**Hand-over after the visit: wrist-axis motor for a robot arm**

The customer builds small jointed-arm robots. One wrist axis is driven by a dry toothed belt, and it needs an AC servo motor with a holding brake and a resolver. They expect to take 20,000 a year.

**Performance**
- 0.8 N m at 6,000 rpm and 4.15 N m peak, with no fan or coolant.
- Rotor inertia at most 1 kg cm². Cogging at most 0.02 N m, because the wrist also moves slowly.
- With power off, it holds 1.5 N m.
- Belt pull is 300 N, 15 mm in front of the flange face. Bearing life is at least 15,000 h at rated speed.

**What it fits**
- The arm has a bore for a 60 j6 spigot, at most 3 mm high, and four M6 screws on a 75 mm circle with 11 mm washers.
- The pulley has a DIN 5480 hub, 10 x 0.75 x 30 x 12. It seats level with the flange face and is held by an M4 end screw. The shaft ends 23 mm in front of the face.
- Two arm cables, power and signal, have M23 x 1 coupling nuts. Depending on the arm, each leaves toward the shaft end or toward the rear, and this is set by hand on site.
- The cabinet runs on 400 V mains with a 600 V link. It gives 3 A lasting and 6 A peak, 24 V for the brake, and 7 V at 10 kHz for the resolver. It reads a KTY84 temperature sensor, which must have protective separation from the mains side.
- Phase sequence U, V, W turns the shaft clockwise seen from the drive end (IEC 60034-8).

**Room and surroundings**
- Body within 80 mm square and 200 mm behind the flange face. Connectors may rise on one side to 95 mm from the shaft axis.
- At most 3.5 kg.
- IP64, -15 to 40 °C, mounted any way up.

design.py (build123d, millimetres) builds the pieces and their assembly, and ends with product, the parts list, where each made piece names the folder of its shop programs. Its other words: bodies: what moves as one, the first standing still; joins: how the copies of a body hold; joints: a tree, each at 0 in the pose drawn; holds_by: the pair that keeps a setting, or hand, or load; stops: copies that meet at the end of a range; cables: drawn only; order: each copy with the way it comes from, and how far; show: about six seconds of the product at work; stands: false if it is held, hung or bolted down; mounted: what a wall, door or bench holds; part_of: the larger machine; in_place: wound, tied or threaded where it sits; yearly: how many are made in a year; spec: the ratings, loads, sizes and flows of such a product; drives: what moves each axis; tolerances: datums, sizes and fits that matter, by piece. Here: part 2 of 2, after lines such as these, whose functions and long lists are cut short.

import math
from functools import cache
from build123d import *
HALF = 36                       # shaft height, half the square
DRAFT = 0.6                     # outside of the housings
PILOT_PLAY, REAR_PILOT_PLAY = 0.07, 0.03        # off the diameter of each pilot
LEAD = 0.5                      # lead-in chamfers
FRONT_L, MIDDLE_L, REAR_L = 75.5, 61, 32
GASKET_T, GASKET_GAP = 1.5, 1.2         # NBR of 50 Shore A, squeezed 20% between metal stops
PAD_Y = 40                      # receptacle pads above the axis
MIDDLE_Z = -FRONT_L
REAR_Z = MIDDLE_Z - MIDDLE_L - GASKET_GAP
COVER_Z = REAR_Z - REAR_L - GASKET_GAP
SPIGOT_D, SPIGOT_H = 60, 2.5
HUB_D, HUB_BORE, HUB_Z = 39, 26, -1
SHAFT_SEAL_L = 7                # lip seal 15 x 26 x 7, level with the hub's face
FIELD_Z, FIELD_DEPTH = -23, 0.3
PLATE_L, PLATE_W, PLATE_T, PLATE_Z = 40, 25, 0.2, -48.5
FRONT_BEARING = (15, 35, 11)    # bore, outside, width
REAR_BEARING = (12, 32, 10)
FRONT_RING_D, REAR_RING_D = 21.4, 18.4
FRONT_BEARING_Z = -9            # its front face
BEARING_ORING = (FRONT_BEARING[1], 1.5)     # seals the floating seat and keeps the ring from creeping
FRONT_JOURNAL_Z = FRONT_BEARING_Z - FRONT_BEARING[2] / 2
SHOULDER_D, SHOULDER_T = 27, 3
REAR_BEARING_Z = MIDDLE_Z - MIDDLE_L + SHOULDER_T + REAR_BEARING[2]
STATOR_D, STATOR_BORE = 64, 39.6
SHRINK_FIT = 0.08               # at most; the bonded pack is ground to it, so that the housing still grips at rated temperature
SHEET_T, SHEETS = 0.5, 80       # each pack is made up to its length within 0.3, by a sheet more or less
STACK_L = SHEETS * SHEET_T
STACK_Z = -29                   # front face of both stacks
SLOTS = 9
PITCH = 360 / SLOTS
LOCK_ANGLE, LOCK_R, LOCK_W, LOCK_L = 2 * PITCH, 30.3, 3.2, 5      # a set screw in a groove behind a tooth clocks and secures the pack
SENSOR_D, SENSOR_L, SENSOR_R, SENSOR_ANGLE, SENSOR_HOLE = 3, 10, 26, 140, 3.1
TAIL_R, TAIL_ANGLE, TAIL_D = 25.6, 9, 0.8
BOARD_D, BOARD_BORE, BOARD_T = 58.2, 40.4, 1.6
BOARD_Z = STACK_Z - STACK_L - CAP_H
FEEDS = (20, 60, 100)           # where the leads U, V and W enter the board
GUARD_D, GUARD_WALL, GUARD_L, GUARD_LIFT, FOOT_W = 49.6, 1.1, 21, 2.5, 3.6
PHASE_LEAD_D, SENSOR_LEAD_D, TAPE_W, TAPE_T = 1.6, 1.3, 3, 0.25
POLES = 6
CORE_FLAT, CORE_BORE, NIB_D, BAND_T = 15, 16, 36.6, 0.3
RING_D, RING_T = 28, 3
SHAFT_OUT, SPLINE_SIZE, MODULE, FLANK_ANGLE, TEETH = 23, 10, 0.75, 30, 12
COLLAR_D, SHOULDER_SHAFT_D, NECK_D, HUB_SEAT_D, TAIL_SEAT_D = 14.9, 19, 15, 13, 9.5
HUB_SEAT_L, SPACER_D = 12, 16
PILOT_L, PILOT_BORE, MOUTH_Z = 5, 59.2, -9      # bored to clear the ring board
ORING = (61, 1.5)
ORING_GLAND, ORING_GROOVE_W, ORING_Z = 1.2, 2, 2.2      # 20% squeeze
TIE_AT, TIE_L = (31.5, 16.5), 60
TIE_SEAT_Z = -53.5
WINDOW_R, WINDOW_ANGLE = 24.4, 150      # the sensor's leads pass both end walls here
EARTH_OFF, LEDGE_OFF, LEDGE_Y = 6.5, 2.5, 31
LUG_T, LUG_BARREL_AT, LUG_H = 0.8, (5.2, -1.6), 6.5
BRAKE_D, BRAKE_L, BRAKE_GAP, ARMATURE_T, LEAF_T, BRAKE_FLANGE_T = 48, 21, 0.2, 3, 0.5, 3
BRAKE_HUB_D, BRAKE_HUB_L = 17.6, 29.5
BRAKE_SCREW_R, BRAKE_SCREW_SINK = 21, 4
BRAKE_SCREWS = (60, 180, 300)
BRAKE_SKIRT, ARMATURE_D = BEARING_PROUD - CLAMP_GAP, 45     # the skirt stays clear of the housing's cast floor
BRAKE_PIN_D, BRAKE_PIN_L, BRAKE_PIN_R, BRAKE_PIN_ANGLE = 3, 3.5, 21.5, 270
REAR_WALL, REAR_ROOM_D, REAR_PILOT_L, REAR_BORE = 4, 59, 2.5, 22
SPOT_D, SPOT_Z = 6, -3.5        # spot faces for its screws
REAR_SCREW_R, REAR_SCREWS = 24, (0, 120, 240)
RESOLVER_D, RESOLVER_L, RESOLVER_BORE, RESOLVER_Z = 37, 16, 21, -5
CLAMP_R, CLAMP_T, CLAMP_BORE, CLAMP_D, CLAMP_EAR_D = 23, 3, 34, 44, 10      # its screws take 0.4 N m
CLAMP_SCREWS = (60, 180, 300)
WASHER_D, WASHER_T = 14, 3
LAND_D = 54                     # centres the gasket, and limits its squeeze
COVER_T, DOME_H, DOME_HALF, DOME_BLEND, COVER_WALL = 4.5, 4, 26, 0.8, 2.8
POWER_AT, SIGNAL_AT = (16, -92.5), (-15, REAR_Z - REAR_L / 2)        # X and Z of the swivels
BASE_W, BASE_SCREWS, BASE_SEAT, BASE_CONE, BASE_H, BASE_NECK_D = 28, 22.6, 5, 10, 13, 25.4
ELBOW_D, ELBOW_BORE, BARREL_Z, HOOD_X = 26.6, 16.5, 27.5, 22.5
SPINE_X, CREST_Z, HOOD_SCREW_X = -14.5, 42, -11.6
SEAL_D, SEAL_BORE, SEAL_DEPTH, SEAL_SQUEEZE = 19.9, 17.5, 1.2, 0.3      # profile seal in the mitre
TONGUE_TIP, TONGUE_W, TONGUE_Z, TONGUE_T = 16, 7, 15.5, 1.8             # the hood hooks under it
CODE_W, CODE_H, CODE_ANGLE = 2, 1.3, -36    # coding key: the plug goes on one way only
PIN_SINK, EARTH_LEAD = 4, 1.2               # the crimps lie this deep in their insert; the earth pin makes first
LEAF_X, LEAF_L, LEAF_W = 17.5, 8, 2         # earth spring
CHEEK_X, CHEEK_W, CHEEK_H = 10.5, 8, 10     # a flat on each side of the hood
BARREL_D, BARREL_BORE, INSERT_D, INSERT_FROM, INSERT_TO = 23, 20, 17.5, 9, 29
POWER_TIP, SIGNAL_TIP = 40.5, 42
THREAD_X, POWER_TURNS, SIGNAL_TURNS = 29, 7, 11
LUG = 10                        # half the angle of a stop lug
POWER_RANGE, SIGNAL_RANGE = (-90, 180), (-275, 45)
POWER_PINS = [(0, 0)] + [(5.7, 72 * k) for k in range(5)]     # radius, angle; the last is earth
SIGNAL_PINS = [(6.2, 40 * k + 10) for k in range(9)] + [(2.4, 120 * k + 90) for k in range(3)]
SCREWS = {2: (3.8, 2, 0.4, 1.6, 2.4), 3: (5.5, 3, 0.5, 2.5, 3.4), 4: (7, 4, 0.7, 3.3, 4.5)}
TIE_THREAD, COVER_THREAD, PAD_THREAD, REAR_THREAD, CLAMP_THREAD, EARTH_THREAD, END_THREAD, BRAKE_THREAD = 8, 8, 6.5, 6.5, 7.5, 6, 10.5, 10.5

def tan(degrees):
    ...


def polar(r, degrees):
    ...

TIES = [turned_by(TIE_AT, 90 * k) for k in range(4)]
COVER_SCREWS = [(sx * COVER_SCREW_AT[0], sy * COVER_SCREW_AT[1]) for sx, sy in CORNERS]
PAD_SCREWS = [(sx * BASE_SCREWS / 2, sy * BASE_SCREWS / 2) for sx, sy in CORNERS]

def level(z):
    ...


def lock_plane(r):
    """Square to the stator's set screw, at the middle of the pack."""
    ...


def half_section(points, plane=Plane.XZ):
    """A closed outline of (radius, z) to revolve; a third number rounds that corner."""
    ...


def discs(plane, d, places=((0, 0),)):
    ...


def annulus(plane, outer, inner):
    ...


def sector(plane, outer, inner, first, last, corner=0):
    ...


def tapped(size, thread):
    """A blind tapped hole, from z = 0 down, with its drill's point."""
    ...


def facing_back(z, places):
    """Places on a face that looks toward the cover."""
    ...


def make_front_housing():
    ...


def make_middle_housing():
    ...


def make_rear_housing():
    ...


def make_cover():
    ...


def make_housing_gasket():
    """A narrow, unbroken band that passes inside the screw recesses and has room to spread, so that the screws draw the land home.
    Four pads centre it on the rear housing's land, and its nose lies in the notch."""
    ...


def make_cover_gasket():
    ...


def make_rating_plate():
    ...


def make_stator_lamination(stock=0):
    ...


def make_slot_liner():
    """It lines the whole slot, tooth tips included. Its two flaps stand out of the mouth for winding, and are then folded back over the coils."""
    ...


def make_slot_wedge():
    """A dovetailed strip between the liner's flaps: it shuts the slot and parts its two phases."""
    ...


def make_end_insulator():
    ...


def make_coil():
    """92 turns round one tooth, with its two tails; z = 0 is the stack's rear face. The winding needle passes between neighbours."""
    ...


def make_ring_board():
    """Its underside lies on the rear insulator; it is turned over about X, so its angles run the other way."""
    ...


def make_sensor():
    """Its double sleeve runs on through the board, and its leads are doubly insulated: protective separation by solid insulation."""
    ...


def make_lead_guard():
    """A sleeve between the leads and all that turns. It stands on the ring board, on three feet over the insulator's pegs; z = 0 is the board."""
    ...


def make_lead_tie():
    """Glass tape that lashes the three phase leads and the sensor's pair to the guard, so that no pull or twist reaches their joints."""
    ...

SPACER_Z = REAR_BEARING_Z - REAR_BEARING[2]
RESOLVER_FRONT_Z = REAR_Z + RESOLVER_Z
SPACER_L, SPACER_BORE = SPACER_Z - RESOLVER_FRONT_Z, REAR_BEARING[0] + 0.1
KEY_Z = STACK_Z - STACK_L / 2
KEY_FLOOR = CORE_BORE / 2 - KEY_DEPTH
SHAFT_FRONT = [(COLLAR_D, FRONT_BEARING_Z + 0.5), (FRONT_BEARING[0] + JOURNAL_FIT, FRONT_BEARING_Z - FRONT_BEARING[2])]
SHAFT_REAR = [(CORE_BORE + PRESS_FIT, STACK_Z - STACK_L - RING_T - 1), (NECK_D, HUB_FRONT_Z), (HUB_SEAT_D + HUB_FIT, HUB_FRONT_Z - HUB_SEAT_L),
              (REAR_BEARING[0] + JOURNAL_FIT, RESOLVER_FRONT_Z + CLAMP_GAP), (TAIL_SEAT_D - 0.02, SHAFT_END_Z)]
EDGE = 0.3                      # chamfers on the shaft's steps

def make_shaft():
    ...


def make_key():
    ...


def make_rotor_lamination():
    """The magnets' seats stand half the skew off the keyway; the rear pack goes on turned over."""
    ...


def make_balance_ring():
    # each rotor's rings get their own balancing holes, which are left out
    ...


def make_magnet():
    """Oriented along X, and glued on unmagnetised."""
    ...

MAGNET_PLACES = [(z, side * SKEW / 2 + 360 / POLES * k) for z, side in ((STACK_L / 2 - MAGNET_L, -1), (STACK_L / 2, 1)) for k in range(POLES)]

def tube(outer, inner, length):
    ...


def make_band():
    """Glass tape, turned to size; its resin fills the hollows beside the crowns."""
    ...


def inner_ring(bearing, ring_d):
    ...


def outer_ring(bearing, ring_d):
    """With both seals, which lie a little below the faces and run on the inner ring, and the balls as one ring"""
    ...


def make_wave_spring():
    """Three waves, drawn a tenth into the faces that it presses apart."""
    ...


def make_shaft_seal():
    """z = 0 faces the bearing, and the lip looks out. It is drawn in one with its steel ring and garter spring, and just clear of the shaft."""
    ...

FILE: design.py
def make_bearing_spacer():
    """The shaft's end screw clamps resolver rotor, spacer, bearing and brake hub against one shoulder, so the stack has no play."""
    r, bore, length = SPACER_D / 2, SPACER_BORE / 2, SPACER_L
    with BuildPart() as spacer:
        revolve(half_section([(bore, EDGE), (bore + EDGE, 0), (r, 0), (r, length), (bore + EDGE, length), (bore, length - EDGE)]), Axis.Z)
    return spacer.part


BRAKE_COIL = (38, 27, 12)       # outside, inside, length
BRAKE_LEAD_R, BRAKE_LEAD_ANGLE = 25.6, 66


def make_brake_body():
    """z = 0 bears on the bearing's outer ring; the skirt centres on that ring, and a pin clocks the leads' outlet under the port."""
    r, bore, (coil_d, coil_bore, coil_l) = BRAKE_D / 2, BRAKE_HUB_D / 2 + 1, BRAKE_COIL
    seat_r, back = REAR_BEARING[1] / 2 + 0.01, -BRAKE_SKIRT
    with BuildPart() as body:
        revolve(half_section([(bore, 0.5), (SHOULDER_D / 2, 0.5), (SHOULDER_D / 2, 0), (seat_r, 0), (seat_r, back + LEAD), (seat_r + LEAD, back),
                              (r - LEAD, back), (r, back + LEAD), (r, BRAKE_L), (coil_d / 2, BRAKE_L), (coil_d / 2, BRAKE_L - coil_l - 1),
                              (coil_bore / 2, BRAKE_L - coil_l - 1), (coil_bore / 2, BRAKE_L), (bore, BRAKE_L)]), Axis.Z)
        with BuildSketch(level(BRAKE_L - 11)):  # outlet of the two leads
            with PolarLocations(r + 0.7, 1, BRAKE_LEAD_ANGLE):
                RectangleRounded(4, 5, 1)
        extrude(amount=5)
        extrude(discs(level(back), BRAKE_PIN_D, [polar(BRAKE_PIN_R, BRAKE_PIN_ANGLE)]), amount=-BRAKE_PIN_L)
        chamfer(body.edges().group_by(Axis.Z)[0], LEAD)
        with Locations(*facing_back(back, [polar(BRAKE_SCREW_R, a) for a in BRAKE_SCREWS])):
            add(tapped(3, BRAKE_THREAD), mode=Mode.SUBTRACT)
    return body.part


def make_brake_coil():
    return tube(*BRAKE_COIL)


ARMATURE_Z = BRAKE_L + BRAKE_GAP


def make_brake_armature():
    """The armature disc with its flat spring, drawn released."""
    with BuildPart() as armature:
        extrude(annulus(level(0), ARMATURE_D, BRAKE_HUB_D + 4), amount=ARMATURE_T)
        extrude(annulus(level(ARMATURE_T), BRAKE_D - 8, BRAKE_HUB_D + 10), amount=LEAF_T)
    return armature.part


def make_brake_hub():
    """z = 0 bears on the bearing's inner ring."""
    r, bore, flange_z = BRAKE_HUB_D / 2, HUB_SEAT_D / 2, ARMATURE_Z + ARMATURE_T + LEAF_T
    with BuildPart() as hub:
        revolve(half_section([(bore, 0), (r, 0), (r, flange_z), (BRAKE_D / 2 - 4, flange_z), (BRAKE_D / 2 - 4, flange_z + BRAKE_FLANGE_T), (r + 1, flange_z + BRAKE_FLANGE_T),
                              (r + 1, BRAKE_HUB_L), (bore + EDGE, BRAKE_HUB_L), (bore, BRAKE_HUB_L - EDGE)]), Axis.Z)
    return hub.part


def make_resolver_stator():
    r, bore = RESOLVER_D / 2 - 0.01, RESOLVER_BORE / 2
    with BuildPart() as stator:
        revolve(half_section([(bore, 1), (r - 2.5, 1), (r - 2.5, 0), (r, 0), (r, RESOLVER_L - EDGE), (r - EDGE, RESOLVER_L), (r - 2.5, RESOLVER_L), (r - 2.5, RESOLVER_L - 1),
                              (bore, RESOLVER_L - 1)]), Axis.Z)
    return stator.part


def make_resolver_rotor():
    """The transformer's winding lies in the groove, beside the wound poles."""
    r, bore, hub = RESOLVER_BORE / 2 - 0.4, TAIL_SEAT_D / 2, SPACER_D / 2
    with BuildPart() as rotor:
        revolve(half_section([(bore, 0), (hub, 0), (hub, 1), (r, 1), (r, 2), (r - 1, 2), (r - 1, 5), (r, 5), (r, 6), (r - 1.5, 6), (r - 1.5, 8), (r, 8), (r, 13), (r - 1.5, 13),
                              (r - 1.5, 15), (hub, 15), (hub, RESOLVER_L), (bore + EDGE, RESOLVER_L), (bore, RESOLVER_L - EDGE)]), Axis.Z)
    return rotor.part


def make_resolver_clamp():
    with BuildPart() as clamp:
        with BuildSketch() as outline:
            Circle(CLAMP_D / 2)
            with Locations(*[polar(CLAMP_R, a) for a in CLAMP_SCREWS]):
                Circle(CLAMP_EAR_D / 2)
            fillet(outline.vertices().filter_by(lambda v: any(math.dist((v.X, v.Y), polar(CLAMP_R, a)) < CLAMP_EAR_D / 2 + 0.01 for a in CLAMP_SCREWS)
                                                and abs(math.hypot(v.X, v.Y) - CLAMP_D / 2) < 0.01), 3)
            Circle(CLAMP_BORE / 2, mode=Mode.SUBTRACT)
        extrude(amount=CLAMP_T)
        with Locations(*[polar(CLAMP_R, a) for a in CLAMP_SCREWS]):
            Hole(SCREWS[3][4] / 2)
    return clamp.part


def make_resolver_washer():
    """Thick enough to span the rotor's bore under the screw's full load.."""
    return tube(WASHER_D, SCREWS[4][4], WASHER_T)


def make_earth_lug():
    with BuildPart() as lug:
        with BuildSketch():
            Circle(2.8)
            SlotCenterPoint((LUG_BARREL_AT[0] / 2, LUG_BARREL_AT[1] / 2), LUG_BARREL_AT, 3)
        extrude(amount=LUG_T)
        Hole(1.6)
        extrude(discs(level(0), 2.8, [LUG_BARREL_AT]), amount=LUG_H)
    return lug.part


def o_ring(bore, cord):
    with BuildPart() as ring:
        Torus((bore + cord) / 2, cord / 2)
    return ring.part


def shank(size, length):
    return [(0, -length), (size * 0.38, -length), (size / 2, size * 0.12 - length), (size / 2, 0)]


def pan_screw(length):
    """ISO 7045, M3."""
    head_d, head_h = 5.6, 2.4
    with BuildPart() as screw:
        revolve(half_section([*shank(3, length), (head_d / 2, 0), (head_d / 2, head_h - 0.3, 0.7), (1, head_h), (0, head_h)]), Axis.Z)
        for angle in (0, 90):
            with BuildSketch(level(head_h)):
                Rectangle(3, 0.9, rotation=angle)
            extrude(amount=-1.5, taper=8, mode=Mode.SUBTRACT)
    return screw.part


def cap_screw(size, length):
    head_d, head_h = SCREWS[size][:2]
    with BuildPart() as screw:
        revolve(half_section([*shank(size, length), (head_d / 2, 0), (head_d / 2, head_h, head_h * 0.2), (0, head_h)]), Axis.Z)
        with BuildSketch(level(head_h)):
            RegularPolygon({2: 1.5, 3: 2.5, 4: 3}[size] / 2, 6, major_radius=False)
        extrude(amount=-head_h * 0.55, mode=Mode.SUBTRACT)
    return screw.part


def set_screw(size, length):
    with BuildPart() as screw:
        revolve(half_section([*shank(size, length), (0, 0)]), Axis.Z)
        with BuildSketch():
            RegularPolygon(size / 4, 6, major_radius=False)
        extrude(amount=-length * 0.4, mode=Mode.SUBTRACT)
    return screw.part


# ---------------------------------------------------------------- receptacles

def barrel_plane(x):
    return Plane(origin=(x, 0, BARREL_Z), x_dir=(0, 1, 0), z_dir=(1, 0, 0))


BARREL_AXIS = Axis((0, 0, BARREL_Z), (1, 0, 0))


def barrel_section(points):
    """A closed outline of (x, radius) to revolve about the barrel's axis."""
    return half_section([(x, BARREL_Z + r) for x, r in points])


def receptacle_base(swing):
    """The square base. A lug on its neck ends the swing"""
    with BuildPart() as base:
        with BuildSketch():
            RectangleRounded(BASE_W, BASE_W, 2)
        extrude(amount=BASE_CONE)
        revolve(half_section([(0, 0), (20, 0), (20, BASE_SEAT - 1), (14.6, BASE_CONE), (0, BASE_CONE)]), Axis.Z, mode=Mode.INTERSECT)
        extrude(discs(level(0), BASE_NECK_D), amount=BASE_H)
        extrude(sector(level(BASE_CONE), BASE_W, BASE_NECK_D - 1, 180 + swing[1] + LUG, 540 + swing[0] - LUG), amount=BASE_H - BASE_CONE - 0.2)
        with BuildSketch(level(BASE_SEAT)):
            with PolarLocations(math.hypot(*PAD_SCREWS[0]) + 2, 4, 45):
                SlotCenterToCenter(4, 6.2)
        extrude(amount=BASE_H - BASE_SEAT, mode=Mode.SUBTRACT)
        extrude(discs(level(0), 3.2, PAD_SCREWS), amount=BASE_SEAT, mode=Mode.SUBTRACT)
        # stepped bore for the elbow, and the groove of the base seal
        revolve(half_section([(0, 0), (9.55, 0), (9.55, 3), (11.55, 3), (11.55, BASE_H), (0, BASE_H)]), Axis.Z, mode=Mode.SUBTRACT)
        extrude(annulus(level(0), 26.6, 22.4), amount=1.15, mode=Mode.SUBTRACT)
    return base.part


def hood_side(lift=0):
    """What lies on the hood's side of the mitred joint."""
    seam = [(-16, BARREL_Z + 10.5), (-9.5, BARREL_Z + 4.5), (-4.5, BARREL_Z + 4.5), (14, BARREL_Z - 14), (HOOD_X + 1, BARREL_Z - 14)]
    return half_section([(x, z + lift) for x, z in seam] + [(HOOD_X + 1, 2 * BARREL_Z), (-16, 2 * BARREL_Z)])


def mitre_ring(inset, top):
    """A band round the bore that follows the mitre, from the floor of the seal's groove up to top."""
    with BuildPart() as ring:
        extrude(annulus(level(BASE_H), SEAL_D - 2 * inset, SEAL_BORE + 2 * inset), amount=BARREL_Z)
        extrude(hood_side(-SEAL_DEPTH), amount=ELBOW_D, both=True, mode=Mode.INTERSECT)
        extrude(hood_side(top), amount=ELBOW_D, both=True, mode=Mode.SUBTRACT)
    return ring.part


def make_hood_seal():
    """It runs inside the hood's screw, which so needs no seal.."""
    return mitre_ring(0.2, SEAL_SQUEEZE)


def tongue(play=0):
    """The elbow's hook."""
    with BuildSketch(Plane(origin=(SEAL_D / 2 + 0.3 - 8 * play, 0, TONGUE_Z), x_dir=(0, 1, 0), z_dir=(1, 0, 0))) as section:
        Rectangle(TONGUE_W + 2 * play, TONGUE_T + play, align=(Align.CENTER, Align.MIN))
    return section.sketch


def back(plane):
    """The wedge-shaped back of elbow and hood."""
    with BuildSketch(plane) as sketch:
        Polygon((SPINE_X, -5), (SPINE_X + 6, -9.5), (SPINE_X + 6, 9.5), (SPINE_X, 5), align=None)
        fillet(sketch.vertices().group_by(Axis.X)[0], 2)
    return sketch.sketch


def spine(plane):
    with BuildSketch(plane) as sketch:
        with Locations((SPINE_X + 4, 0)):
            RectangleRounded(8, 8, 3)
    return sketch.sketch


HOOD_SEAT = CREST_Z - 2.6
HOOD_THREAD = (HOOD_SEAT - 13, BARREL_Z + 6)


def make_elbow():
    r, bore, foot = ELBOW_D / 2 - 0.2, ELBOW_BORE / 2, BASE_H + 0.2
    with BuildPart() as elbow:
        # upright; its stem has the swivel seal's groove and a rolled rim
        revolve(half_section([(bore, -1.5), (9.5, -1.5), (10.1, -0.8), (10.1, -0.05), (9.5, -0.05), (9.5, 7), (11.5, 7), (11.5, 9.5), (10.35, 9.5), (10.35, 11.5), (11.5, 11.5),
                              (11.5, foot), (r - 0.5, foot), (r, foot + 0.5), (r, BARREL_Z + r), (bore, BARREL_Z + r)]), Axis.Z)
        extrude(back(level(foot + 1)), amount=BARREL_Z - foot + r - 1)
        extrude(sector(level(BASE_CONE + 0.3), BASE_W - 0.8, BASE_NECK_D + 0.2, 180 - LUG, 180 + LUG), amount=BASE_H - BASE_CONE + 1.5)
        extrude(hood_side(), amount=ELBOW_D, both=True, mode=Mode.SUBTRACT)
        add(mitre_ring(0, 1), mode=Mode.SUBTRACT)
        extrude(tongue(), amount=TONGUE_TIP - SEAL_D / 2)
        extrude(discs(level(HOOD_THREAD[0]), 2, [(HOOD_SCREW_X, 0)]), amount=r, mode=Mode.SUBTRACT)
    return elbow.part


def make_hood():
    r = ELBOW_D / 2
    with BuildPart() as hood:
        revolve(barrel_section([(SPINE_X - 1, 0), (SPINE_X - 1, r), (HOOD_X - 0.6, r), (HOOD_X, r - 0.6), (HOOD_X, 0)]), BARREL_AXIS)
        with BuildSketch(level(BASE_H)):        # the tail follows the upright
            Circle(r + 0.1)
            Rectangle(2 * HOOD_X, ELBOW_D + 0.2, align=(Align.MIN, Align.CENTER))
            add(back(Plane.XY))
        extrude(amount=2 * BARREL_Z, mode=Mode.INTERSECT)
        with BuildSketch(Plane.XZ):
            with Locations((CHEEK_X, BARREL_Z)):
                RectangleRounded(CHEEK_W, CHEEK_H, 3)
        extrude(amount=r + 0.05, both=True)
        extrude(spine(level(BARREL_Z)), amount=CREST_Z - BARREL_Z)
        with BuildSketch(level(BARREL_Z + r - 3)):      # flat crest, falling toward the barrel
            with Locations(((HOOD_X - r + 1) / 2, 0)):
                RectangleRounded(HOOD_X + r - 3, 9.6, 2)
        extrude(amount=5, taper=15)
        split(bisect_by=Plane(origin=(SPINE_X, 0, CREST_Z), z_dir=(CREST_Z - BARREL_Z - r - 0.1, 0, HOOD_X - SPINE_X)), keep=Keep.BOTTOM)
        for angle, start in ((23, -2), (38, -6), (50, -6), (62, -3)):   # grip flutes
            for side in (1, -1):
                y, z = polar(r + 0.15, angle)
                with BuildSketch(Plane(origin=((start + 19) / 2, side * y, BARREL_Z + z), x_dir=(1, 0, 0), z_dir=(0, side * y, z))):
                    SlotOverall(19 - start, 1.5)
                extrude(amount=-0.6, mode=Mode.SUBTRACT)
        extrude(hood_side(), amount=ELBOW_D, both=True, mode=Mode.INTERSECT)
        revolve(barrel_section([(-7.5, 0), (-7.5, 4), (-1.5, INSERT_D / 2), (HOOD_X, INSERT_D / 2), (HOOD_X, 0)]), BARREL_AXIS, mode=Mode.SUBTRACT)
        extrude(tongue(0.1), amount=TONGUE_TIP - SEAL_D / 2 + 1, mode=Mode.SUBTRACT)
        with Locations((HOOD_SCREW_X, 0, CREST_Z)):
            CounterBoreHole(SCREWS[2][4] / 2, 2.1, CREST_Z - HOOD_SEAT)
    return hood.part


def code_key(x, more=0):
    """The key's section in the barrel's bore; more widens it all round."""
    with BuildSketch(barrel_plane(x)) as key:
        with PolarLocations(BARREL_BORE / 2 - CODE_H - more, 1, CODE_ANGLE):
            Rectangle(CODE_H + 1, CODE_W + 2 * more, align=(Align.MIN, Align.CENTER))
        Circle(BARREL_BORE / 2 + (-0.4 if more else 0.2), mode=Mode.INTERSECT)
    return key.sketch


def barrel(tip, threads, nose_d):
    """The plated barrel: collar, seal groove, thread M23 x 1 with three flats for a quick coupling, and nose."""
    # the thread's turns are drawn as rings
    r, x, first = BARREL_D / 2, HOOD_X, THREAD_X
    crests = [p for k in range(threads) for p in ((first + k + 0.4, r), (first + k + 0.6, r), (first + k + 1, r - 0.55))]
    with BuildPart() as part:
        revolve(barrel_section([(x, INSERT_D / 2), (x, ELBOW_D / 2 - 0.6), (x + 0.3, ELBOW_D / 2 - 0.6), (x + 0.8, r),
                                (x + 2.5, r), (x + 2.5, r - 0.7), (x + 3.5, r - 0.7), (x + 3.5, r), (x + 4.8, r), (x + 5.4, r - 0.55),
                                (first, r - 0.55), *crests, (first + threads + 0.2, nose_d / 2), (tip - 0.4, nose_d / 2), (tip, nose_d / 2 - 0.4), (tip, BARREL_BORE / 2),
                                (INSERT_TO, BARREL_BORE / 2), (INSERT_TO, INSERT_D / 2)]), BARREL_AXIS)
        with BuildSketch(barrel_plane(first)):
            with PolarLocations(r + 0.45, 3, 30):
                Rectangle(2, 8)
        extrude(amount=threads, mode=Mode.SUBTRACT)
        extrude(code_key(INSERT_TO), amount=tip - INSERT_TO - 0.5)
        with BuildSketch(barrel_plane(tip)):    # index line on the nose
            with PolarLocations(nose_d / 2, 1, 190):
                Rectangle(0.5, 0.5)
        extrude(amount=first + threads + 0.2 - tip, mode=Mode.SUBTRACT)
    return part.part


def make_power_barrel():
    return barrel(POWER_TIP, POWER_TURNS, 21.4)


def make_signal_barrel():
    return barrel(SIGNAL_TIP, SIGNAL_TURNS, 21.8)


def pin_plane(pin, x):
    """Through a pin's axis at x: its x runs along the barrel, and its y outward."""
    y, z = polar(*pin)
    return Plane(origin=(x, y, BARREL_Z + z), x_dir=(1, 0, 0), z_dir=(0, *polar(1, pin[1] + 90)))


def insert(pins, pin_d, shroud_to=None):
    """The contact carrier, keyed in its barrel. The power insert has a shroud out to the mouth, which wraps the key, and a slot for the earth spring."""
    with BuildPart() as carrier:
        extrude(discs(barrel_plane(INSERT_FROM), INSERT_D), amount=INSERT_TO - INSERT_FROM)
        extrude(discs(barrel_plane(INSERT_TO), BARREL_BORE), amount=1)
        if shroud_to:
            extrude(annulus(barrel_plane(INSERT_TO), BARREL_BORE, BARREL_BORE - 1.6), amount=shroud_to - INSERT_TO)
            extrude(code_key(INSERT_TO, 0.6), amount=shroud_to - INSERT_TO)
            with BuildSketch(pin_plane(pins[-1], LEAF_X)):
                Rectangle(LEAF_L + 1, 4, align=(Align.CENTER, Align.MIN))
            extrude(amount=LEAF_W / 2 + 0.1, both=True, mode=Mode.SUBTRACT)
        extrude(code_key(INSERT_TO), amount=POWER_TIP - INSERT_TO - 0.5, mode=Mode.SUBTRACT)
        extrude(discs(barrel_plane(INSERT_FROM), pin_d + 1, [polar(*p) for p in pins]), amount=INSERT_TO - INSERT_FROM + 1, mode=Mode.SUBTRACT)
    return carrier.part


PIN_FROM = INSERT_FROM + PIN_SINK


def contact(d, tip):
    """A crimp pin along z, from its rear end."""
    body = INSERT_TO - PIN_FROM + 1
    with BuildPart() as pin:
        revolve(half_section([(0, 0), (d / 2 + 0.5, 0), (d / 2 + 0.5, body), (d / 2, body), (d / 2, tip - PIN_FROM, 0.4 * d), (0, tip - PIN_FROM)]), Axis.Z)
    return pin.part


def make_earth_spring():
    """A bowed leaf on the earth pin, drawn 0.2 into the hood's bore: it earths hood, barrel and elbow.."""
    foot, crown, thick = 1.5, INSERT_D / 2 - POWER_PINS[-1][0] + 0.2, 0.3
    with BuildPart() as spring:
        with BuildSketch(pin_plane(POWER_PINS[-1], LEAF_X)):
            with BuildLine():
                outer = ThreePointArc((-LEAF_L / 2, foot), (0, crown), (LEAF_L / 2, foot))
                inner = ThreePointArc((0.5 - LEAF_L / 2, foot), (0, crown - thick), (LEAF_L / 2 - 0.5, foot))
                Line(outer @ 0, inner @ 0)
                Line(outer @ 1, inner @ 1)
            make_face()
        extrude(amount=LEAF_W / 2, both=True)
    return spring.part


def make_friction_sleeve():
    """Keyed in the base, it grips the elbow's stem.."""
    return tube(23.1, 18.8, 3.9)


# ---------------------------------------------------------------- assembly

MOTOR = Plane(origin=(0, 0, HALF), x_dir=(0, 1, 0), z_dir=(1, 0, 0)).location
POWER = Location((POWER_AT[1], POWER_AT[0], HALF + PAD_Y))
SIGNAL = Location((SIGNAL_AT[1], SIGNAL_AT[0], HALF + PAD_Y))
EARTH = POWER * Pos(0, EARTH_OFF, LEDGE_Y - PAD_Y)
STACK_END = STACK_Z - STACK_L
GUARD_Z = BOARD_Z - BOARD_T
TIE_Z = GUARD_Z - GUARD_LIFT - 2 - TAPE_W
SENSOR_Z = STACK_END - 3.5      # its tip lies between two end turns
RESOLVER_END_Z = RESOLVER_FRONT_Z - RESOLVER_L
GASKET_SINK = (GASKET_T - GASKET_GAP) / 2


def on_axis(z, angle=0):
    return MOTOR * Pos(0, 0, z) * Rot(0, 0, angle)


def from_behind(z, places=((0, 0),)):
    return [MOTOR * place for place in facing_back(z, places)]


def pin_places(pad, pins):
    return [pad * barrel_plane(PIN_FROM).location * Pos(*polar(*pin)) for pin in pins]


if __name__ == "__main__":
    stator_sheet, rotor_sheet, liner, coil, magnet = make_stator_lamination(), make_rotor_lamination(), make_slot_liner(), make_coil(), make_magnet()
    insulator, balance_ring, elbow, hood, sleeve = make_end_insulator(), make_balance_ring(), make_elbow(), make_hood(), make_friction_sleeve()
    power_pin, earth_pin, signal_pin = contact(2, POWER_TIP - 1.5), contact(2, POWER_TIP - 1.5 + EARTH_LEAD), contact(1, SIGNAL_TIP - 5)
    wedge, hood_seal, m3, base_screw = make_slot_wedge(), make_hood_seal(), cap_screw(3, 10), pan_screw(10)
    plate_place = Location((PLATE_Z, 0, 2 * HALF - FIELD_DEPTH + PLATE_Z * tan(DRAFT)), (0, -DRAFT, 0))
    assembly = Compound(children=[
        on_axis(0) * make_front_housing(),  # Front housing-1
        on_axis(MIDDLE_Z) * make_middle_housing(),  # Middle housing-1
        on_axis(REAR_Z) * make_rear_housing(),  # Rear housing-1
        on_axis(COVER_Z) * make_cover(),  # Cover-1
        on_axis(REAR_Z - GASKET_SINK) * make_housing_gasket(),  # Housing gasket-1
        on_axis(COVER_Z - GASKET_SINK) * make_cover_gasket(),  # Cover gasket-1
        on_axis(MIDDLE_Z + ORING_Z) * o_ring(*ORING),  # Housing O-ring-1
        plate_place * make_rating_plate(),  # Rating plate-1
        *[place * cap_screw(4, TIE_L) for place in from_behind(MIDDLE_Z + TIE_SEAT_Z, TIES)],  # Housing screw
        *[place * m3 for place in from_behind(REAR_Z + SPOT_Z, [polar(REAR_SCREW_R, a) for a in REAR_SCREWS])],  # Rear housing screw
        *[place * cap_screw(4, 12) for place in from_behind(COVER_Z - COVER_T, COVER_SCREWS)],  # Cover screw
        *[on_axis(STACK_Z - (k + 1) * SHEET_T) * stator_sheet for k in range(SHEETS)],  # Stator lamination
        *[on_axis(STACK_END, PITCH * k) * liner for k in range(SLOTS)],  # Slot liner
        *[on_axis(STACK_END, PITCH * k) * wedge for k in range(SLOTS)],  # Slot wedge
        *[place * insulator for place in [on_axis(STACK_Z), *from_behind(STACK_END)]],  # End insulator
        *[on_axis(STACK_END, PITCH * k) * coil for k in range(SLOTS)],  # Stator coil
        from_behind(BOARD_Z)[0] * make_ring_board(),  # Ring board-1
        MOTOR * Pos(*polar(SENSOR_R, SENSOR_ANGLE), SENSOR_Z) * make_sensor(),  # Temperature sensor-1
        from_behind(GUARD_Z)[0] * make_lead_guard(),  # Lead guard-1
        on_axis(TIE_Z) * make_lead_tie(),  # Lead tie-1
        MOTOR * lock_plane(LOCK_R + LOCK_L).location * set_screw(3, LOCK_L),  # Stator screw, thread lock-1
        on_axis(0) * make_shaft(),  # Shaft-1
        MOTOR * Plane(origin=(KEY_FLOOR, 0, KEY_Z), x_dir=(0, 0, 1), z_dir=(1, 0, 0)).location * make_key(),  # Rotor key-1
        *[on_axis(STACK_Z - (k + 1) * SHEET_T) * rotor_sheet for k in range(SHEETS // 2)],  # Rotor lamination
        *[from_behind(STACK_Z - k * SHEET_T)[0] * rotor_sheet for k in range(SHEETS // 2, SHEETS)],  # Rotor lamination
        *[on_axis(z) * balance_ring for z in (STACK_Z, STACK_END - RING_T)],  # Balance ring
        *[on_axis(STACK_END + z, angle) * magnet for z, angle in MAGNET_PLACES],  # Rotor magnet
        on_axis(STACK_END) * make_band(),  # Magnet band-1
        on_axis(FRONT_JOURNAL_Z) * o_ring(*BEARING_ORING),  # Bearing O-ring-1
        on_axis(FRONT_BEARING_Z) * make_wave_spring(),  # Wave spring-1
        on_axis(HUB_Z - SHAFT_SEAL_L) * make_shaft_seal(),  # Shaft seal-1
        on_axis(FRONT_BEARING_Z - FRONT_BEARING[2]) * inner_ring(FRONT_BEARING, FRONT_RING_D),  # Front bearing inner ring-1
        on_axis(FRONT_BEARING_Z - FRONT_BEARING[2]) * outer_ring(FRONT_BEARING, FRONT_RING_D),  # Front bearing outer ring-1
        on_axis(SPACER_Z) * inner_ring(REAR_BEARING, REAR_RING_D),  # Rear bearing inner ring-1
        on_axis(SPACER_Z) * outer_ring(REAR_BEARING, REAR_RING_D),  # Rear bearing outer ring-1
        on_axis(RESOLVER_FRONT_Z) * make_bearing_spacer(),  # Bearing spacer-1
        on_axis(REAR_BEARING_Z) * make_brake_body(),  # Brake body-1
        on_axis(REAR_BEARING_Z + BRAKE_L - BRAKE_COIL[2] - 1) * make_brake_coil(),  # Brake coil-1
        on_axis(REAR_BEARING_Z + ARMATURE_Z) * make_brake_armature(),  # Brake armature-1
        on_axis(REAR_BEARING_Z) * make_brake_hub(),  # Brake hub-1
        *[place * cap_screw(3, 16) for place in from_behind(MIDDLE_Z - MIDDLE_L + BRAKE_SCREW_SINK, [polar(BRAKE_SCREW_R, a) for a in BRAKE_SCREWS])],  # Brake screw, thread lock
        on_axis(RESOLVER_END_Z) * make_resolver_stator(),  # Resolver stator-1
        on_axis(RESOLVER_END_Z) * make_resolver_rotor(),  # Resolver rotor-1
        on_axis(RESOLVER_END_Z - CLAMP_T) * make_resolver_clamp(),  # Resolver clamp-1
        *[place * m3 for place in from_behind(RESOLVER_END_Z - CLAMP_T, [polar(CLAMP_R, a) for a in CLAMP_SCREWS])],  # Clamp screw, thread lock
        on_axis(RESOLVER_END_Z - WASHER_T) * make_resolver_washer(),  # Resolver washer-1
        from_behind(RESOLVER_END_Z - WASHER_T)[0] * cap_screw(4, 12),  # Resolver screw, thread lock-1
        EARTH * make_earth_lug(),  # Earth lug-1
        EARTH * Pos(0, 0, LUG_T) * tube(7, 3.2, 0.5),  # Earth spring washer-1
        EARTH * Pos(0, 0, LUG_T + 0.5) * cap_screw(3, 6),  # Earth screw-1
        *[pad * Pos(0, 0, 0.6) * o_ring(23, 1.5) for pad in (POWER, SIGNAL)],  # Base O-ring
        *[pad * Pos(*place, BASE_SEAT) * base_screw for pad in (POWER, SIGNAL) for place in PAD_SCREWS],  # Base screw
        *[pad * Pos(HOOD_SCREW_X, 0, HOOD_SEAT) * cap_screw(2, 12) for pad in (POWER, SIGNAL)],  # Hood screw
        POWER * receptacle_base(POWER_RANGE),  # Power base-1
        POWER * Pos(0, 0, 3) * sleeve,  # Power friction sleeve-1
        POWER * Pos(0, 0, 10.5) * o_ring(20.4, 1.5),  # Power swivel seal-1
        POWER * elbow,  # Power elbow-1
        POWER * hood_seal,  # Power hood seal-1
        POWER * hood,  # Power hood-1
        POWER * make_power_barrel(),  # Power barrel-1
        POWER * insert(POWER_PINS, 2, POWER_TIP),  # Power insert-1
        *[place * power_pin for place in pin_places(POWER, POWER_PINS[:-1])],  # Power pin
        pin_places(POWER, POWER_PINS)[-1] * earth_pin,  # Power earth pin-1
        POWER * make_earth_spring(),  # Power earth spring-1
        SIGNAL * receptacle_base(SIGNAL_RANGE),  # Signal base-1
        SIGNAL * Pos(0, 0, 3) * sleeve,  # Signal friction sleeve-1
        SIGNAL * Pos(0, 0, 10.5) * o_ring(20.4, 1.5),  # Signal swivel seal-1
        SIGNAL * elbow,  # Signal elbow-1
        SIGNAL * hood_seal,  # Signal hood seal-1
        SIGNAL * hood,  # Signal hood-1
        SIGNAL * make_signal_barrel(),  # Signal barrel-1
        SIGNAL * insert(SIGNAL_PINS, 1),  # Signal insert-1
        *[place * signal_pin for place in pin_places(SIGNAL, SIGNAL_PINS)],  # Signal pin
    ])


# ---------------------------------------------------------------- product

def copies(name, count):
    return [f"{name}-{k + 1}" for k in range(count)]


def made(name, material, finish):
    return {name: {"folder": name.lower().replace(" ", "_"), "material": material, "finish": finish}}


def bought(what, finish, material, grams, **more):
    return {"bought": what, "finish": finish, "material": material, "grams": grams, **more}


def put(names, way, travel):
    return {"put": [names] if isinstance(names, str) else names, "from": list(way), "travel": travel}


def outward(angle):
    return (0, *polar(1, angle))


BLACK = "#1c1c1d paint"
REAR, FRONT, UP, DOWN = (-1, 0, 0), (1, 0, 0), (0, 0, 1), (0, 0, -1)
SHEET_STEEL = "electrical steel M400-50A"
BRAKE, ARMATURE = "permanent-magnet holding brake 1.9 N m, 24 V 9 W, magnet body", "armature with flat spring and hub, matched to the holding brake"
BEARING = "ball bearing {}-2RS C3, contact seals, greased for life"      # the front one stands behind the lip seal
RESOLVER = "frameless resolver, size 15, 7 V 10 kHz"
STATOR_SHEETS, ROTOR_SHEETS = copies("Stator lamination", SHEETS), copies("Rotor lamination", SHEETS)
COILS, MAGNETS = copies("Stator coil", SLOTS), copies("Rotor magnet", len(MAGNET_PLACES))
LINERS, WEDGES = copies("Slot liner", SLOTS), copies("Slot wedge", SLOTS)
REAR_JOURNAL_Z = REAR_BEARING_Z - REAR_BEARING[2] / 2
REAR_PILOT_AT = [(SHOULDER_D - REAR_PILOT_PLAY) / 2, 0, GASKET_GAP + 1]
RECEPTACLES = {"Power": (POWER, POWER_PINS, POWER_RANGE), "Signal": (SIGNAL, SIGNAL_PINS, SIGNAL_RANGE)}
SWIVEL, HEAD = "M23 {} receptacle IP67, rotatable flange and elbow", "M23 {} receptacle IP67, keyed head, {}"
POWER_RATING, SIGNAL_RATING = "5 pins and earth, 630 V 20 A", "12 pins, 160 V 7 A"

HEADS = {"Power": ["Power hood-1", "Power barrel-1", "Power insert-1", *copies("Power pin", len(POWER_PINS) - 1), "Power earth pin-1", "Power earth spring-1"],
         "Signal": ["Signal hood-1", "Signal barrel-1", "Signal insert-1", *copies("Signal pin", len(SIGNAL_PINS))]}


def receptacle_pieces(kind, rating, colour, turns, pin_grams):
    swivel, head = SWIVEL.format(kind.lower()), HEAD.format(kind.lower(), rating)
    return {f"{kind} base": bought(swivel, BLACK, "zinc", 28),
            f"{kind} friction sleeve": bought(swivel, "grey plastic", "TPE", 1),
            f"{kind} swivel seal": bought(swivel, "black rubber", "rubber FKM", 0.2),
            f"{kind} hood seal": bought(swivel, "black rubber", "rubber FKM", 0.1),
            f"{kind} elbow": bought(swivel, BLACK, "zinc", 40, threads=[{"male": False, "d": 2, "pitch": 0.4, "from": [HOOD_SCREW_X, 0, HOOD_THREAD[1]], "to": [HOOD_SCREW_X, 0, HOOD_THREAD[0]]}]),
            f"{kind} hood": bought(head, BLACK, "zinc", 48),
            f"{kind} barrel": bought(head, "nickel", "zinc", 12, hosted=True,      # its thread goes into the coupling nut of the arm's cable, not into the arm
                                     threads=[{"male": True, "d": BARREL_D, "pitch": 1, "from": [THREAD_X + turns, 0, BARREL_Z], "to": [THREAD_X, 0, BARREL_Z]}]),
            f"{kind} insert": bought(head, colour, "PBT-GF30 V0", 7),
            f"{kind} pin": bought(head, "gold", "brass C360", pin_grams)}


def receptacle_steps(n, kind):
    return [put(f"Base O-ring-{n + 1}", UP, 20),
            put([f"{kind} {part}-1" for part in ("base", "friction sleeve", "swivel seal", "elbow", "hood seal")], UP, 60),
            put(copies("Base screw", 8)[4 * n:4 * n + 4], UP, 50),
            # the leads are drawn up through the open elbow and crimped; their pins latch in the keyed insert, and the head hooks on
            put(HEADS[kind], FRONT, 45),
            put(f"Hood screw-{n + 1}", UP, 20)]


def on_frame(x, r, angle, way):
    """A point of a lead inside the motor, by its place along and round the axis."""
    y, z = polar(r, angle)
    return ["frame", [x, y, HALF + z], list(way)]


def lead(kind, pin, drop, d, colour, *onward):
    """A lead from the rear of its pin, round the elbow and down the swivel's bore to drop, a point under the pad."""
    pad, pins, _ = RECEPTACLES[kind]
    y, z = polar(*pins[pin])
    at = lambda *p: list((pad * Pos(*p)).position)
    body, x = f"{kind.lower()} elbow", -1.2 - 0.9 * z
    return {"d": d, "finish": f"{colour} plastic", "through": [
        *[[body, at(start, y, BARREL_Z + z), list(REAR)] for start in (PIN_FROM, INSERT_FROM)],
        [body, at(x, y, BARREL_Z + z - (INSERT_FROM - x)), list(DOWN)], ["frame", at(*drop), list(DOWN)], *onward]}


def phase_lead(pin, drop, colour, feed, *round_guard):
    """round_guard: the angles at which it passes round the guard on its way to the tie."""
    bows = [on_frame(TIE_Z - 5.5, TAIL_R + 0.2, angle, outward(angle + math.copysign(90, feed - angle))) for angle in round_guard]
    return lead("Power", pin, (*drop, -8), PHASE_LEAD_D, colour, *bows, *[on_frame(x, TAIL_R, feed, FRONT) for x in (TIE_Z, GUARD_Z)])


def brake_lead(pin, drop, colour, side):
    angle = BRAKE_LEAD_ANGLE + 2.7 * side
    return lead("Power", pin, (*drop, -11), 1.2, colour, *[on_frame(REAR_BEARING_Z + BRAKE_L - back, BRAKE_LEAD_R, angle, REAR) for back in (0, 6)])


def resolver_lead(pin, colour, angle):
    outer, inner, turn = 25.5, 14.5, RESOLVER_END_Z - CLAMP_T - 1
    return lead("Signal", pin, (0.5, polar(outer, angle)[0] - SIGNAL_AT[0], -8), 0.9, colour, on_frame(turn, outer, angle, REAR),
                on_frame(turn - (outer - inner) / 2, (outer + inner) / 2, angle, outward(angle + 180)), on_frame(turn, inner, angle, FRONT), on_frame(RESOLVER_END_Z + 1, inner, angle, FRONT))


def sensor_lead(pin, drop, colour, side):
    past_brake = [on_frame(x, BRAKE_LEAD_R, WINDOW_ANGLE + 1.6 * side, FRONT) for x in (REAR_Z - REAR_WALL - 1, GUARD_Z - GUARD_L)]
    to_sensor = [on_frame(x, r, SENSOR_ANGLE + 1.5 * side, FRONT) for x, r in ((TIE_Z, TAIL_R), (SENSOR_Z - SENSOR_L, SENSOR_R))]
    return lead("Signal", pin, (*drop, -14), SENSOR_LEAD_D, colour, *past_brake, *to_sensor)


product = {
    "name": "AC servo motor with brake and resolver",
    "yearly": 20000,
    "part_of": "robot arm",
    "stands": False, "mounted": ["Front housing-1"],    # at work, four M6 screws hold its flange on the arm
    "pieces": {
        **made("Front housing", "aluminium A380", BLACK),
        **made("Middle housing", "aluminium A356", BLACK),
        **made("Rear housing", "aluminium A356", BLACK),
        **made("Cover", "aluminium A380", BLACK),
        **made("Housing gasket", "rubber NBR", "black rubber"),
        **made("Cover gasket", "rubber NBR", "black rubber"),
        **made("Stator lamination", SHEET_STEEL, "steel"),
        **made("End insulator", "PPS-GF40", "#d8d2bc plastic"),
        **made("Lead guard", "PPS-GF40", "#d8d2bc plastic"),
        **made("Ring board", "FR4", "green plastic"),
        **made("Shaft", "steel C45", "steel"),
        **made("Rotor lamination", SHEET_STEEL, "steel"),
        **made("Balance ring", "brass C360", "brass"),
        **made("Bearing spacer", "free-cutting steel 11SMnPb30", "blackened steel"),
        **made("Resolver clamp", "structural steel S355", "zinc steel"),
        **made("Resolver washer", "steel DC01", "zinc steel"),
        "Stator coil": bought("enamelled copper wire 0.375 mm, grade 2, class H, 92 turns", "copper", "copper", 10.8),
        "Slot liner": bought("aramid slot paper 0.25 mm, class H, creased", "#efe6c8 plastic", "aramid paper", 0.4),
        "Slot wedge": bought("pultruded glass-epoxy slot wedge, class H", "#c9b36a plastic", "glass fibre", 0.6),
        "Temperature sensor": bought("KTY84-130 temperature sensor, double sleeve and double-insulated leads for protective separation, tested at 4 kV", "black plastic", "glass", 0.3),
        "Rotor magnet": bought("NdFeB loaf magnet N38UH, 16 x 4 x 19.8, crown R14, unmagnetised", "nickel", "NdFeB", 7.6),
        "Magnet band": bought("glass tape in epoxy, three layers", "#c9b36a plastic", "glass fibre", 4),
        "Lead tie": bought("glass lacing tape 3 mm", "white plastic", "glass fibre", 0.3),
        "Rotor key": bought("parallel key DIN 6885 A 5 x 5 x 32", "steel", "steel C45", 6),
        "Wave spring": bought("wave spring washer 34.6 x 29 x 0.5, 2.5 high when free, 90 N as fitted", "blackened steel", "stainless spring steel 301", 1.1, flexible=True),
        "Front bearing inner ring": bought(BEARING.format(6202), "steel", "bearing steel 100Cr6", 14),
        "Front bearing outer ring": bought(BEARING.format(6202), "steel", "bearing steel 100Cr6", 32),
        "Rear bearing inner ring": bought(BEARING.format(6201), "steel", "bearing steel 100Cr6", 11),
        "Rear bearing outer ring": bought(BEARING.format(6201), "steel", "bearing steel 100Cr6", 27),
        "Brake body": bought(BRAKE, "zinc steel", "steel", 205, threads=[{"male": False, "d": 3, "pitch": 0.5, "from": [*polar(BRAKE_SCREW_R, a), -BRAKE_SKIRT],
                                                                        "to": [*polar(BRAKE_SCREW_R, a), BRAKE_THREAD - BRAKE_SKIRT]} for a in BRAKE_SCREWS]),
        "Brake coil": bought(BRAKE, "copper", "copper", 35),
        "Brake armature": bought(ARMATURE, "blackened steel", "steel", 33),
        "Brake hub": bought(ARMATURE, "steel", "steel", 50),
        "Resolver stator": bought(RESOLVER, "steel", "steel", 65),
        "Resolver rotor": bought(RESOLVER, "copper", "steel", 25),
        "Earth lug": bought("angled ring terminal M3, 0.75 mm2", "tin", "copper", 0.6),
        "Rating plate": bought("self-adhesive aluminium rating plate 40 x 25", "aluminium", "aluminium 1050-H14", 0.5),
        "Housing O-ring": {"bought": f"ORING {ORING[0]}x{ORING[1]}", "material": "rubber FKM"},
        "Bearing O-ring": {"bought": f"ORING {BEARING_ORING[0]}x{BEARING_ORING[1]}", "material": "rubber FKM"},
        "Shaft seal": bought("radial shaft seal 15 x 26 x 7, FKM, with garter spring", "black rubber", "rubber FKM", 5),
        "Base O-ring": {"bought": "ORING 23x1.5", "material": "rubber FKM"},
        "Housing screw": {"bought": f"ISO4762 M4x{TIE_L}", "finish": BLACK},
        "Cover screw": {"bought": "ISO4762 M4x12", "finish": BLACK},
        "Base screw": {"bought": "ISO7045 M3x10", "finish": BLACK},
        "Hood screw": {"bought": "ISO4762 M2x12", "finish": BLACK},
        "Rear housing screw": {"bought": "ISO4762 M3x10"},
        "Clamp screw, thread lock": {"bought": "ISO4762 M3x10"},
        "Brake screw, thread lock": {"bought": "ISO4762 M3x16"},
        "Resolver screw, thread lock": {"bought": "ISO4762 M4x12"},
        "Earth screw": {"bought": "ISO4762 M3x6"},
        "Earth spring washer": {"bought": "DIN137 M3"},
        "Stator screw, thread lock": {"bought": f"ISO4026 M3x{LOCK_L}"},
        **receptacle_pieces("Power", POWER_RATING, "#9c2a14 plastic", POWER_TURNS, 1.4),
        "Power earth pin": bought(HEAD.format("power", POWER_RATING), "gold", "brass C360", 1.4),
        "Power earth spring": bought(HEAD.format("power", POWER_RATING), "tin", "phosphor bronze", 0.05, flexible=True),
        **receptacle_pieces("Signal", SIGNAL_RATING, "#b9a55a plastic", SIGNAL_TURNS, 0.6),
    },
    "bodies": {
        "frame": ["Front housing-1"],
        "rotor": ["Shaft-1", "Rotor key-1", *ROTOR_SHEETS, *copies("Balance ring", 2), *MAGNETS, "Magnet band-1", "Front bearing inner ring-1", "Rear bearing inner ring-1",
                  "Bearing spacer-1", "Brake armature-1", "Brake hub-1", "Resolver rotor-1", "Resolver washer-1", "Resolver screw, thread lock-1"],
        **{f"{kind.lower()} elbow": [f"{kind} elbow-1", f"{kind} swivel seal-1", f"{kind} hood seal-1", *HEADS[kind], f"Hood screw-{n + 1}"] for n, kind in enumerate(RECEPTACLES)},
    },
    "joins": [
        *[[a, b, "glue"] for stack in (STATOR_SHEETS, ROTOR_SHEETS) for a, b in zip(stack, stack[1:])],     # bonding varnish
        *[[sheet, "Front housing-1", "press"] for sheet in STATOR_SHEETS],                                  # shrunk in
        *[[coil, "Ring board-1", "solder"] for coil in COILS],                                              # both tails
        *[[coil, part, "glue"] for coil, liner in zip(COILS, LINERS) for part in (liner, "End insulator-1", "End insulator-2")],   # dipping varnish
        *[[wedge, liner, "glue"] for wedge, liner in zip(WEDGES, LINERS)],
        ["Lead guard-1", "End insulator-2", "glue"],
        ["Temperature sensor-1", "Ring board-1", "glue"],       # the varnish also joins its tip to two coils
        # a magnet is glued to all the sheets under it; the middle one is named
        *[[magnet, ROTOR_SHEETS[SHEETS * 3 // 4 if k < POLES else SHEETS // 4], "glue"] for k, magnet in enumerate(MAGNETS)],
        *[[magnet, "Magnet band-1", "glue"] for magnet in MAGNETS],
        *[[part, "Shaft-1", "press"] for part in (*ROTOR_SHEETS, *copies("Balance ring", 2), "Front bearing inner ring-1", "Rear bearing inner ring-1", "Brake hub-1")],
        ["Lead tie-1", "Lead guard-1", "tie"],
        ["Rating plate-1", "Front housing-1", "glue"],
        ["Shaft seal-1", "Front housing-1", "press"],
    ],
    "joints": [
        {"name": "shaft", "type": "hinge", "on": "frame", "moves": "rotor", "at": [0, 0, HALF], "axis": [1, 0, 0]},
        *[{"name": f"{kind.lower()} swivel", "type": "hinge", "on": "frame", "moves": f"{kind.lower()} elbow", "at": list(pad.position), "axis": [0, 0, 1], "range": list(swing),
           "holds_by": [f"{kind} friction sleeve-1", f"{kind} elbow-1"]} for kind, (pad, _, swing) in RECEPTACLES.items()],
    ],
    "stops": [{"joint": f"{kind.lower()} swivel", "at": end, "between": [f"{kind} elbow-1", f"{kind} base-1"]} for kind, (_, _, swing) in RECEPTACLES.items() for end in swing],
    # 3 x 92 turns a phase give 47 V per 1,000 rpm and 5.05 ohms; with the magnets at 100 C, 1.2 N m at 1.7 A and 4.15 N m at 6 A, less 0.03 N m for the lip seal
    "drives": [{"joint": "shaft", "by": ["Stator coil-1", "Rotor magnet-1"], "rated": 0.8, "peak": 4.12, "speed": 36000, "brake": True}],
    # Rails, all from the robot's cabinet, which holds the fuses, limits the current and trips on the sensor;
    # its stop circuit takes the torque off and drops the brake:
    #   U, V, W    inverter on a 600 V link, 1.4 A rated, 6 A peak: power pins 2, 1, 5, leads of 0.5 mm2 to the ring board, nine coils in star;
    #              in this sequence they turn the shaft clockwise, seen from the drive end (IEC 60034-8)
    #   earth      earth pin, 0.5 mm2 to the lug under the earth screw; its spring earths the receptacle's head
    #   brake      24 V, 0.4 A from the brake output (its varistor is there): power pins 3 and 4 to the brake's outlet
    #   resolver   7 V, 10 kHz, 50 mA from the resolver input: six signal pins for excitation, sine and cosine
    #   sensor     2 mA from the temperature input: two signal pins to the KTY84, doubly insulated all the way
    # Each lead is crimped to its pin, so the two keyed receptacles are the only plugs.
    # It has 25 mm of slack in its elbow, for the swivel and for crimping; it is drawn without
    "cables": [
        phase_lead(1, (-0.6, 0), "black", FEEDS[0], 44, 32),
        phase_lead(0, (-0.6, -3.2), "brown", FEEDS[1]),
        phase_lead(4, (-0.6, -6), "grey", FEEDS[2], 79, 88),
        lead("Power", 5, (LUG_BARREL_AT[0], EARTH_OFF + LUG_BARREL_AT[1], LEDGE_Y - PAD_Y + LUG_H), 1.6, "green"),
        brake_lead(2, (-5, -3.8), "red", -1),
        brake_lead(3, (-4.2, -6), "blue", 1),
        *[resolver_lead(pin, colour, 108 + 7 * k) for k, (pin, colour) in enumerate(((0, "red"), (8, "black"), (1, "yellow"), (2, "blue"), (3, "white"), (4, "orange")))],
        sensor_lead(5, (3.5, -6.3), "white", 1),
        sensor_lead(6, (4.5, -4.6), "brown", -1),
    ],
    "order": [
        {"group": "stator", "steps": [
            {"put": STATOR_SHEETS[:1]},
            *[put(sheet, REAR, 5) for sheet in STATOR_SHEETS[1:]],      # then the pack is bonded, and ground outside in one go
            put(LINERS, REAR, 50),
            put("End insulator-1", FRONT, 10),
            put("End insulator-2", REAR, 10),
            {"put": COILS, "in_place": "wound"},
            put(WEDGES, REAR, 60),
            put("Ring board-1", REAR, 10),
            put("Temperature sensor-1", REAR, 15),
            put("Lead guard-1", REAR, 10),
            {"put": ["Lead tie-1"], "in_place": "tied"}]},      # then the stator is dipped in varnish, baked and flash tested
        *[{"group": name, "steps": [{"put": sheets[:1]}, *[put(sheet, REAR, 5) for sheet in sheets[1:]]]}
          for name, sheets in (("front pack", ROTOR_SHEETS[:SHEETS // 2]), ("rear pack", ROTOR_SHEETS[SHEETS // 2:]))],
        {"group": "rotor", "steps": [
            {"put": ["Shaft-1"]},
            put("Balance ring-1", REAR, 140),
            put("Rotor key-1", outward(0), 15),
            put("@front pack", REAR, 135),
            put("@rear pack", REAR, 115),
            put("Balance ring-2", REAR, 95),
            *[put(magnet, outward(angle), 10) for magnet, (_, angle) in zip(MAGNETS, MAGNET_PLACES)],
            # the banded rotor is magnetised in a six-pole fixture: north and south in turn, both halves of a pole alike
            {"put": ["Magnet band-1"], "in_place": "wound"},
            put(["Front bearing inner ring-1", "Front bearing outer ring-1"], FRONT, 50),
            put(["Brake armature-1", "Brake hub-1"], REAR, 70)]},
        {"group": "middle", "steps": [
            {"put": ["Middle housing-1"]},
            put("Housing O-ring-1", FRONT, 10),
            put(["Rear bearing inner ring-1", "Rear bearing outer ring-1"], FRONT, 70),
            put(["Brake body-1", "Brake coil-1"], FRONT, 70),       # held by its bore; its leads go out through the port
            put(copies("Brake screw, thread lock", 3), REAR, 25),
            put("@rotor", FRONT, 95)]},     # pressed home with the brake released; a sleeve backs the inner ring from the rear
        {"group": "rear", "steps": [{"put": ["Rear housing-1"]}, put("Housing gasket-1", FRONT, 10)]},
        {"put": ["Front housing-1"]},
        put("@stator", REAR, 65),       # into the heated housing, its groove under the tapped hole
        put("Stator screw, thread lock-1", outward(LOCK_ANGLE), 10),
        put("Wave spring-1", REAR, 80),
        put("Bearing O-ring-1", REAR, 70),
        put("@middle", REAR, 130),      # the stator's leads, still cut long, are led through port and window first, and drawn in as it closes
        put(copies("Housing screw", 4), REAR, 75),
        put("Shaft seal-1", FRONT, 40),     # greased, over a sleeve that covers the spline and the collar's edge
        put("Bearing spacer-1", REAR, 30),
        put("@rear", REAR, 30),
        put(copies("Rear housing screw", 3), REAR, 45),
        put(["Resolver stator-1", "Resolver rotor-1"], REAR, 35),       # its stator is turned to the electrical zero before the clamp is tightened
        put("Resolver washer-1", REAR, 15),
        put("Resolver screw, thread lock-1", REAR, 25),
        put("Resolver clamp-1", REAR, 15),
        put(copies("Clamp screw, thread lock", 3), REAR, 25),
        put("Earth lug-1", UP, 15),
        put("Earth spring washer-1", UP, 15),
        put("Earth screw-1", UP, 20),
        *[step for n, kind in enumerate(RECEPTACLES) for step in receptacle_steps(n, kind)],
        put("Cover gasket-1", REAR, 10),
        put("Cover-1", REAR, 15),
        put(copies("Cover screw", 4), REAR, 20),
        put("Rating plate-1", UP, 10),
    ],
    "show": [{"move": {"power swivel": 150, "signal swivel": -170}, "seconds": 1.2},
             {"move": {"power swivel": 0, "signal swivel": 0}, "seconds": 1.2},
             {"move": {"shaft": 1080}, "seconds": 2},
             {"move": {"shaft": 360}, "seconds": 1.2},
             {"move": {"shaft": 450}, "seconds": 0.6}],
    "tolerances": {
        "Front housing": {"general": "ISO 2768-mK", "datums": [[HALF - 3, 10, 0], [SPIGOT_D / 2, 0, 1]], "features": [
            {"at": [SPIGOT_D / 2, 0, 1], "size": [-0.007, 0.012]},      # j6
            {"at": [HUB_BORE / 2, 0, HUB_Z - 3], "size": "H8"},
            {"at": [FRONT_BEARING[1] / 2, 0, FRONT_JOURNAL_Z - 3], "size": "H7", "position": 0.04, "ra": 0.8},
            {"at": [STATOR_D / 2, 0, KEY_Z], "size": "H6", "position": 0.04}]},
        "Middle housing": {"general": "ISO 2768-mK", "datums": [[HALF - 2, 0, 0], [(STATOR_D - PILOT_PLAY) / 2, 0, PILOT_L - 1]], "features": [
            {"at": [(STATOR_D - PILOT_PLAY) / 2, 0, PILOT_L - 1], "size": "h7"},
            {"at": [REAR_BEARING[1] / 2, 0, REAR_JOURNAL_Z - MIDDLE_Z], "size": "H7", "position": 0.03, "ra": 0.8},
            {"at": [SHOULDER_D / 2, 0, SHOULDER_T / 2 - MIDDLE_L], "size": "H6", "position": 0.03}]},
        "Rear housing": {"general": "ISO 2768-mK", "datums": [[0, 4 - LAND_D / 2, GASKET_GAP], REAR_PILOT_AT], "features": [
            {"at": REAR_PILOT_AT, "size": "h6"},
            {"at": [RESOLVER_D / 2, 0, RESOLVER_Z - 4], "size": "H7", "position": 0.04}]},
        "Shaft": {"general": "ISO 2768-mK", "datums": [[SHOULDER_SHAFT_D / 2 - 1, 0, SHAFT_FRONT[1][1]], [FRONT_BEARING[0] / 2, 0, FRONT_JOURNAL_Z]], "features": [
            {"at": [0, COLLAR_D / 2, -4], "size": [0, 0.05], "ra": 0.4},        # the lip seal runs here
            *[{"at": [0, d / 2, end + 3], "size": "h5", "ra": 0.4} for d, end in (SHAFT_FRONT[1], SHAFT_REAR[0], *SHAFT_REAR[2:])]]},
        "Stator lamination": {"general": "ISO 2768-mK", "datums": [[STATOR_D / 2 - 2, 0, 0], [(STATOR_D + SHRINK_FIT) / 2, 0, SHEET_T / 2]], "features": [
            {"at": [(STATOR_D + SHRINK_FIT) / 2, 0, SHEET_T / 2], "size": [-0.01, 0]}]},
        "Balance ring": {"general": "ISO 2768-mK", "datums": [[RING_D / 2 - 2, 0, 0], [CORE_BORE / 2, 0, 1]], "features": [{"at": [CORE_BORE / 2, 0, 1], "size": "H6"}]},
    },
    "spec": {"grams": 3100, "size": [203, 72, 118], "volts": 400, "watts": 590, "ip": 64, "rpm": 6000, "celsius": [-15, 40],
             "mates": [["Front housing-1", "PCD 75"], ["Power barrel-1", "M23x1"], ["Signal barrel-1", "M23x1"]],
             "loads": [{"on": "Shaft-1", "newtons": 300, "way": list(DOWN), "at": [SHAFT_OUT - 8, 0, HALF]}]},      # belt pull
}
